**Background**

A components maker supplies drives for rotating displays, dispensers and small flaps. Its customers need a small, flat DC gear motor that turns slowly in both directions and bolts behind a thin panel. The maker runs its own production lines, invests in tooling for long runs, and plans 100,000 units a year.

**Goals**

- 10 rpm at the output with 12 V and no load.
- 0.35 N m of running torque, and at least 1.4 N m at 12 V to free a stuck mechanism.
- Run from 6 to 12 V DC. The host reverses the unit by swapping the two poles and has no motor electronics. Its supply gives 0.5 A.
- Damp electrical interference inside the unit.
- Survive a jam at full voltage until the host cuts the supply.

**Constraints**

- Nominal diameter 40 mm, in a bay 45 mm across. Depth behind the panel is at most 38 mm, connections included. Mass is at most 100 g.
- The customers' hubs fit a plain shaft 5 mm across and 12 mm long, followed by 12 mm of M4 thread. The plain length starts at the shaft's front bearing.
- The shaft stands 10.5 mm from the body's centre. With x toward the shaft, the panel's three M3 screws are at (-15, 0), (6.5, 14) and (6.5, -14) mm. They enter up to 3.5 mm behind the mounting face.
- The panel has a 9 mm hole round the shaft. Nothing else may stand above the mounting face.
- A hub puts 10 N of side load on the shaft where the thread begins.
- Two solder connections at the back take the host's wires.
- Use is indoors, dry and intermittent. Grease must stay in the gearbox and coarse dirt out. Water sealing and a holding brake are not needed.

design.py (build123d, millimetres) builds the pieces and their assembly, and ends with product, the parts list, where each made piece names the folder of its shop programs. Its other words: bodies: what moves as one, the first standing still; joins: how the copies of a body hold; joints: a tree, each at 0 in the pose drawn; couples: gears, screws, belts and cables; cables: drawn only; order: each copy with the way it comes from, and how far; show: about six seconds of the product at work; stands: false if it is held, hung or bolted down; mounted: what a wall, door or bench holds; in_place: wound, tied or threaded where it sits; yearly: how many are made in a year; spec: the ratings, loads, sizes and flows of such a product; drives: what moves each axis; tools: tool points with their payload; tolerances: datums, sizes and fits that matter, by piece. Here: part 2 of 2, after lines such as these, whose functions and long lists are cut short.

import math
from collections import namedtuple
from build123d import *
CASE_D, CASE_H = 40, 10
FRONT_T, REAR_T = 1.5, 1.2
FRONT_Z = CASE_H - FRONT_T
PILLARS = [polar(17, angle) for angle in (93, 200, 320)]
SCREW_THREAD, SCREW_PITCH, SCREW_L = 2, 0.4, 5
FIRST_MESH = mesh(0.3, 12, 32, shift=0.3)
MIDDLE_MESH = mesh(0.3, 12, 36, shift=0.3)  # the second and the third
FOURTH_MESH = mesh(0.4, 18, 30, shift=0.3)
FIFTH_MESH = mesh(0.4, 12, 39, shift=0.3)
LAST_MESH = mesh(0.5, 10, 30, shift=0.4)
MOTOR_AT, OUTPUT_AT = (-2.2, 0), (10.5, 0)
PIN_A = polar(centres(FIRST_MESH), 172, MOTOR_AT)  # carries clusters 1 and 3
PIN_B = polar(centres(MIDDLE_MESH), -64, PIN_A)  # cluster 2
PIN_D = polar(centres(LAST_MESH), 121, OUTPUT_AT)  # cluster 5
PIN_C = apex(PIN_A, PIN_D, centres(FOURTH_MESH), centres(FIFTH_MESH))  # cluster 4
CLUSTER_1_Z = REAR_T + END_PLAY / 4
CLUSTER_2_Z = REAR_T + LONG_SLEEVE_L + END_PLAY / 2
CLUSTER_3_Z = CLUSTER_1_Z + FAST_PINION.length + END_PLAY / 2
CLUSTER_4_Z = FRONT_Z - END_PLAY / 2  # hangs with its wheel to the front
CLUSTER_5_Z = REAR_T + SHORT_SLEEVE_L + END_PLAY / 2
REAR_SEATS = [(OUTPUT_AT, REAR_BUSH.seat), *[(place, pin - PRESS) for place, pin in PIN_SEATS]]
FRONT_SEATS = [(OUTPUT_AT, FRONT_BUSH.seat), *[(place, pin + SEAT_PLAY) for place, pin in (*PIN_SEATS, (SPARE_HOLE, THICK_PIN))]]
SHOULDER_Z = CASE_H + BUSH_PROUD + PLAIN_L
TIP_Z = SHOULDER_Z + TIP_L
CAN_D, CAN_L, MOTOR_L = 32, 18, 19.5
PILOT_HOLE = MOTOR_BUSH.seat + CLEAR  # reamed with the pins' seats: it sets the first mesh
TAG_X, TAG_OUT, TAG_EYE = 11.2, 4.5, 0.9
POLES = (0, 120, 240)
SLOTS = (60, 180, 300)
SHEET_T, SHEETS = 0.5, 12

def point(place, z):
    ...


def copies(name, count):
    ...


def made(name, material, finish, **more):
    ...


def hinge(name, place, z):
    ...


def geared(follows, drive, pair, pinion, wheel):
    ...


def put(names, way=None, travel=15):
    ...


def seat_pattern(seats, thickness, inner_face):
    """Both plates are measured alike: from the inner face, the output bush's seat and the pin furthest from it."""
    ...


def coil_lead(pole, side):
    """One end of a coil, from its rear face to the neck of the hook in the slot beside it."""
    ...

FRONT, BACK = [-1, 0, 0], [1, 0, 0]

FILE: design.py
CLUSTERS = {
    "cluster 1": ["Fast pinion-1", "First wheel-1"],
    "cluster 2": ["Fast pinion-2", "Middle wheel-1"],
    "cluster 3": ["Third pinion-1", "Middle wheel-2"],
    "cluster 4": ["Fourth pinion-1", "Fourth wheel-1"],
    "cluster 5": ["Fifth pinion-1", "Fifth wheel-1"],
}
LAMINATIONS = ["End lamination-1", *copies("Lamination", SHEETS - 1)]
COILS, SEGMENTS = copies("Coil", len(POLES)), copies("Segment", len(SLOTS))
CONTACTS = list(zip(copies("Brush", 2), copies("Terminal", 2)))
PINS = copies("Thin pin", 2) + copies("Thick pin", 2)
GALVANISED, BRONZE = "galvanised steel DX51D", "sintered bronze"
# Flank pressure in MPa at the rated torque, against what the flanks endure: mesh 1, 250 (plain C45, 500);
# meshes 2 to 4, 380, 620 and 490 (42CrMo4, cut as sold at 30 HRC, 750); meshes 5 and 6, 690 and 970 (case hardened, 1,400).
# In a jam the roots bear 290 at most in 42CrMo4, and 590 in the hardened teeth.
PLAIN_STEEL, TOUGH_STEEL, CASE_STEEL = "steel C45", "alloy steel 42CrMo4", "case-hardening steel 16MnCr5"

product = {
    "name": "Flat 40 mm DC gear motor, 12 V, 10 rpm",
    "yearly": 100000,
    "pieces": {
        **made("Rear plate", GALVANISED, "zinc steel"),
        **made("Front plate", GALVANISED, "zinc steel"),
        **made("Spacer ring", "ABS", "#101114 plastic"),
        **made("Pillar", "cold-heading steel C10C", "steel", set=True),
        **made("Front bush", BRONZE, "bronze"),
        **made("Rear bush", BRONZE, "bronze"),
        **made("Motor bush", BRONZE, "bronze"),
        **made("Long sleeve", "brass C360", "brass"),
        **made("Short sleeve", "brass C360", "brass"),
        **made("Motor pinion", PLAIN_STEEL, "steel"),
        **made("First wheel", PLAIN_STEEL, "steel"),
        **made("Middle wheel", TOUGH_STEEL, "steel"),
        **made("Fourth wheel", TOUGH_STEEL, "steel"),
        **made("Fifth wheel", CASE_STEEL, "steel"),
        **made("Output wheel", CASE_STEEL, "steel"),
        **made("Fast pinion", TOUGH_STEEL, "steel"),
        **made("Third pinion", TOUGH_STEEL, "steel"),
        **made("Fourth pinion", CASE_STEEL, "steel"),
        **made("Fifth pinion", CASE_STEEL, "steel"),
        **made("Output shaft", PLAIN_STEEL, "steel"),
        **made("Can", GALVANISED, "zinc steel", set=True),
        **made("End cap", "PA6", "#cfc88e plastic"),
        **made("Terminal", "brass C260", "tin"),
        **made("Brush", "phosphor bronze", "silver", flexible=True),
        **made("Rotor shaft", "stainless steel 420", "steel"),
        **made("Lamination", "electrical steel M400-50A", "steel"),
        **made("End lamination", "electrical steel M400-50A", "steel"),
        **made("Insulator", "PA6", "white plastic"),
        **made("Commutator hub", "PA6-GF30", "black plastic"),
        **made("Commutator ring", "PA6", "white plastic"),
        **made("Segment", "copper", "silver"),
        "Case screw": {"bought": "countersunk screw M2 x 5, cross recess, ISO 7046", "material": "steel", "finish": "brass", "grams": 0.14,
                       "threads": [{"male": True, "d": SCREW_THREAD, "pitch": SCREW_PITCH, "from": [0, 0, -1], "to": [0, 0, -SCREW_L]}]},
        "Motor screw": {"bought": "ISO7045 M2x3"},
        "Thin pin": {"bought": "hardened needle roller 1.5 x 9.8, steel, DIN 5402-3", "material": "hardened steel, 60 HRC", "finish": "ground steel", "grams": 0.14},
        "Thick pin": {"bought": "hardened needle roller 2 x 9.8, steel, DIN 5402-3", "material": "hardened steel, 60 HRC", "finish": "ground steel", "grams": 0.24},
        "Output shim": {"bought": "shim ring 5 x 10 x 0.2, steel, DIN 988", "material": "steel", "finish": "steel", "grams": 0.09},
        "Rotor washer": {"bought": "ptfe thrust washer 2.1 x 4 x 0.3", "material": "ptfe", "finish": "white plastic", "grams": 0.01},
        "Rivet": {"bought": "RIVET 1.2x1.9", "finish": "brass"},
        "Magnet": {"bought": "bonded ferrite ring magnet 29.8 x 25 x 10, 0.28 T, two poles", "material": "ferrite", "finish": "dark grey plastic", "grams": 7.4},
        "Coil": {"bought": "enamelled copper wire 0.1 mm, wound to a motor coil of 780 turns, 55 ohm", "material": "copper", "finish": "copper", "grams": 1.8},
        "Varistor": {"bought": "ring varistor 8.5 x 6.6 x 0.7, three electrodes, 18 V", "material": "ceramic", "finish": "grey plastic", "grams": 0.08},
        "Label": {"bought": "self-adhesive paper label 23 x 10", "material": "paper", "finish": "#e4e3d2 paint", "grams": 0.02},
        "Cap film": {"bought": "self-adhesive polyimide film ring 13.6 x 9 x 0.1", "material": "polyimide", "finish": "#b5752a plastic", "grams": 0.01},
    },
    # Shim, washers and sleeves lie loose and captive; each is counted with the shaft or pin that it is on
    "bodies": {
        "case": ["Rear plate-1"],
        "output": ["Output shaft-1", "Output wheel-1", "Output shim-1"],
        **CLUSTERS,
        "rotor": ["Rotor shaft-1", "Motor pinion-1", *LAMINATIONS, *copies("Insulator", 2), *COILS, "Commutator hub-1", *SEGMENTS,
                  "Commutator ring-1", "Varistor-1", *copies("Rotor washer", 2)],
    },
    "joins": [
        *[[name, "Rear plate-1", "stake"] for name in copies("Pillar", len(PILLARS))],
        *[[name, "Rear plate-1", "press"] for name in (*PINS, "Rear bush-1")],
        ["Front bush-1", "Front plate-1", "press"],
        *[[*pair, "press"] for pair in CLUSTERS.values()],
        ["Output wheel-1", "Output shaft-1", "press"],
        ["Motor bush-1", "Can-1", "press"],
        ["Motor bush-2", "End cap-1", "press"],
        ["Magnet-1", "Can-1", "glue"],
        ["Label-1", "Can-1", "glue"],
        ["Cap film-1", "End cap-1", "glue"],
        ["Can-1", "End cap-1", "stake"],
        *[[*pair, "crimp"] for pair in zip(LAMINATIONS, LAMINATIONS[1:])],  # the die's stacking pins swell each peg in its pit
        *[[name, "Rotor shaft-1", "press"] for name in (*LAMINATIONS, "Motor pinion-1", "Commutator hub-1")],
        *[[brush, terminal, "solder"] for brush, terminal in CONTACTS],  # so that the contact doesn't rest on a rivet through nylon
        ["Commutator ring-1", "Commutator hub-1", "press"],  # over the ribs and the three segments between them
        *[["Varistor-1", name, "solder"] for name in SEGMENTS],  # soft solder
    ],
    # One jig-ground bush plate, turned over between them, guides the reamers in both plates
    "tolerances": {
        "Rear plate": seat_pattern([*REAR_SEATS, (MOTOR_AT, PILOT_HOLE)], REAR_T, inner_face=REAR_T),
        "Front plate": seat_pattern(FRONT_SEATS, FRONT_T, inner_face=0),
    },
    "joints": [
        hinge("output", OUTPUT_AT, FRONT_Z),
        hinge("cluster 5", PIN_D, CLUSTER_5_Z),
        hinge("cluster 4", PIN_C, CLUSTER_4_Z),
        hinge("cluster 3", PIN_A, CLUSTER_3_Z),
        hinge("cluster 2", PIN_B, CLUSTER_2_Z),
        hinge("cluster 1", PIN_A, CLUSTER_1_Z),
        hinge("rotor", MOTOR_AT, 0),
    ],
    "couples": [
        geared("cluster 5", "output", LAST_MESH, "Fifth pinion-1", "Output wheel-1"),
        geared("cluster 4", "cluster 5", FIFTH_MESH, "Fourth pinion-1", "Fifth wheel-1"),
        geared("cluster 3", "cluster 4", FOURTH_MESH, "Third pinion-1", "Fourth wheel-1"),
        geared("cluster 2", "cluster 3", MIDDLE_MESH, "Fast pinion-2", "Middle wheel-2"),
        geared("cluster 1", "cluster 2", MIDDLE_MESH, "Fast pinion-1", "Middle wheel-1"),
        geared("rotor", "cluster 1", FIRST_MESH, "Motor pinion-1", "First wheel-1"),
    ],
    # 38 ohm and 27.5 mN m/A: 3,900 rpm at 20 mA, 1.7 mN m running, 8.1 mN m stalled; six meshes pass 53% of it, 390 times over.
    # The speed is the idle one; at the rated torque it falls to 8 rpm. The magnet is magnetised in the can, on the line of the brushes' contacts.
    "drives": [{"joint": "output", "by": ["Magnet-1", "Coil-1"], "rated": 0.35, "peak": 1.67, "speed": 60, "brake": False}],
    "tools": [{"on": "Output shaft-1", "at": point(OUTPUT_AT, SHOULDER_Z), "payload_kg": 1}],  # the side load on the shaft
    # One rail: 6 to 12 V DC from the host, 20 mA idle, 80 mA running, 0.3 A stalled, on the two solder tags.
    # Terminal-1, Brush-1, a segment, the three coils in delta, another segment, Brush-2, Terminal-2; the varistor bridges the segments.
    # The host drives, reverses and stops the motor by this rail, and cuts it in a jam (3.8 W).
    # There is no brake, encoder, sensor or board; the coils' six ends are the only wires.
    "cables": [coil_lead(pole, side) for pole in POLES for side in (-1, 1)],
    "order": [
        {"group": "commutator", "steps": [put("Commutator hub-1"), put(SEGMENTS, BACK), put("Commutator ring-1", BACK)]},
        {"group": "core", "steps": [put(LAMINATIONS[0]), *[put(name, BACK) for name in LAMINATIONS[1:]]]},  # stacked in the blanking die
        {"group": "armature", "steps": [
            put("Rotor shaft-1"), put("@core", BACK, 25),  # one stroke, to the press's depth stop
            put("Insulator-1", FRONT, 20), put("Insulator-2", BACK, 20), put("@commutator", BACK),
            *[{"put": [name], "in_place": "wound"} for name in COILS],  # one wire, wrapped round a hook before and after each pole
            put("Varistor-1", BACK),  # soldered to the risers in one pass with the three wraps
            put("Rotor washer-1", FRONT), put("Rotor washer-2", BACK)]},  # they cling by a drop of oil
        *[{"group": f"contact {n + 1}", "steps": [put(terminal), put(brush, FRONT)]} for n, (brush, terminal) in enumerate(CONTACTS)],
        {"group": "brush cap", "steps": [
            put("End cap-1"), put("Motor bush-2", FRONT), put("@contact 1", FRONT), put("@contact 2", FRONT), put(copies("Rivet", 2), FRONT)]},
        {"group": "stator", "steps": [put("Can-1"), put("Motor bush-1", BACK, 25), put("Magnet-1", BACK, 25)]},
        {"group": "motor", "steps": [
            put("@brush cap"),  # on the closing jig, whose two pins rise through the lifting slots and spread the leaves
            put("@armature", FRONT),  # with contact grease on the track; the pins let the leaves down on it, in plain view
            put("@stator", FRONT, 30), put("Motor pinion-1", FRONT),
            put("Cap film-1", BACK)]},  # off the jig, over the lifting slots
        *[{"group": f"{name} gears", "steps": [put(pinion), put(wheel, FRONT if name == "cluster 4" else BACK)]} for name, (pinion, wheel) in CLUSTERS.items()],
        {"group": "spindle", "steps": [put("Output shaft-1"), put("Output wheel-1", BACK), put("Output shim-1", FRONT, 35)]},  # the hexagon enters first
        {"group": "lid", "steps": [put("Front plate-1"), put("Front bush-1", BACK)]},
        put("Rear plate-1"),
        put(copies("Pillar", len(PILLARS)), FRONT),
        put([*PINS, "Rear bush-1"], FRONT),  # down to a flat anvil
        put("@motor", BACK),
        put(copies("Motor screw", 2), FRONT),  # with thread locker
        put(["Long sleeve-1", *copies("Short sleeve", 2)], FRONT),
        *[put(f"@cluster {n} gears", FRONT) for n in (1, 2, 3, 5, 4)],  # greased
        put("Long sleeve-2", FRONT),
        put("@spindle", FRONT),
        put("Spacer ring-1", FRONT, 40),
        put("@lid", FRONT, 35),
        put(copies("Case screw", len(PILLARS)), FRONT),  # with thread locker
        put("Label-1", [0, -1, 0]),
    ],
    "show": [
        {"move": {"output": 240}, "seconds": 4, "steady": True},
        {"move": {"output": 120}, "seconds": 2, "steady": True},
    ],
    "stands": False,
    "mounted": ["Front plate-1"],
    "spec": {
        "size": [TIP_Z + MOTOR_L + TAG_OUT, CASE_D, CASE_D],
        "grams": 90,
        "volts": 12,
        "watts": 1,
        "mates": [["Output shaft-1", "M4"], ["Front plate-1", "M3"]],
        "loads": [{"joint": "output", "newton_metres": 0.35}, {"on": "Output shaft-1", "newtons": 10, "way": [0, 0, -1], "at": point(OUTPUT_AT, SHOULDER_Z)}],
    },
}
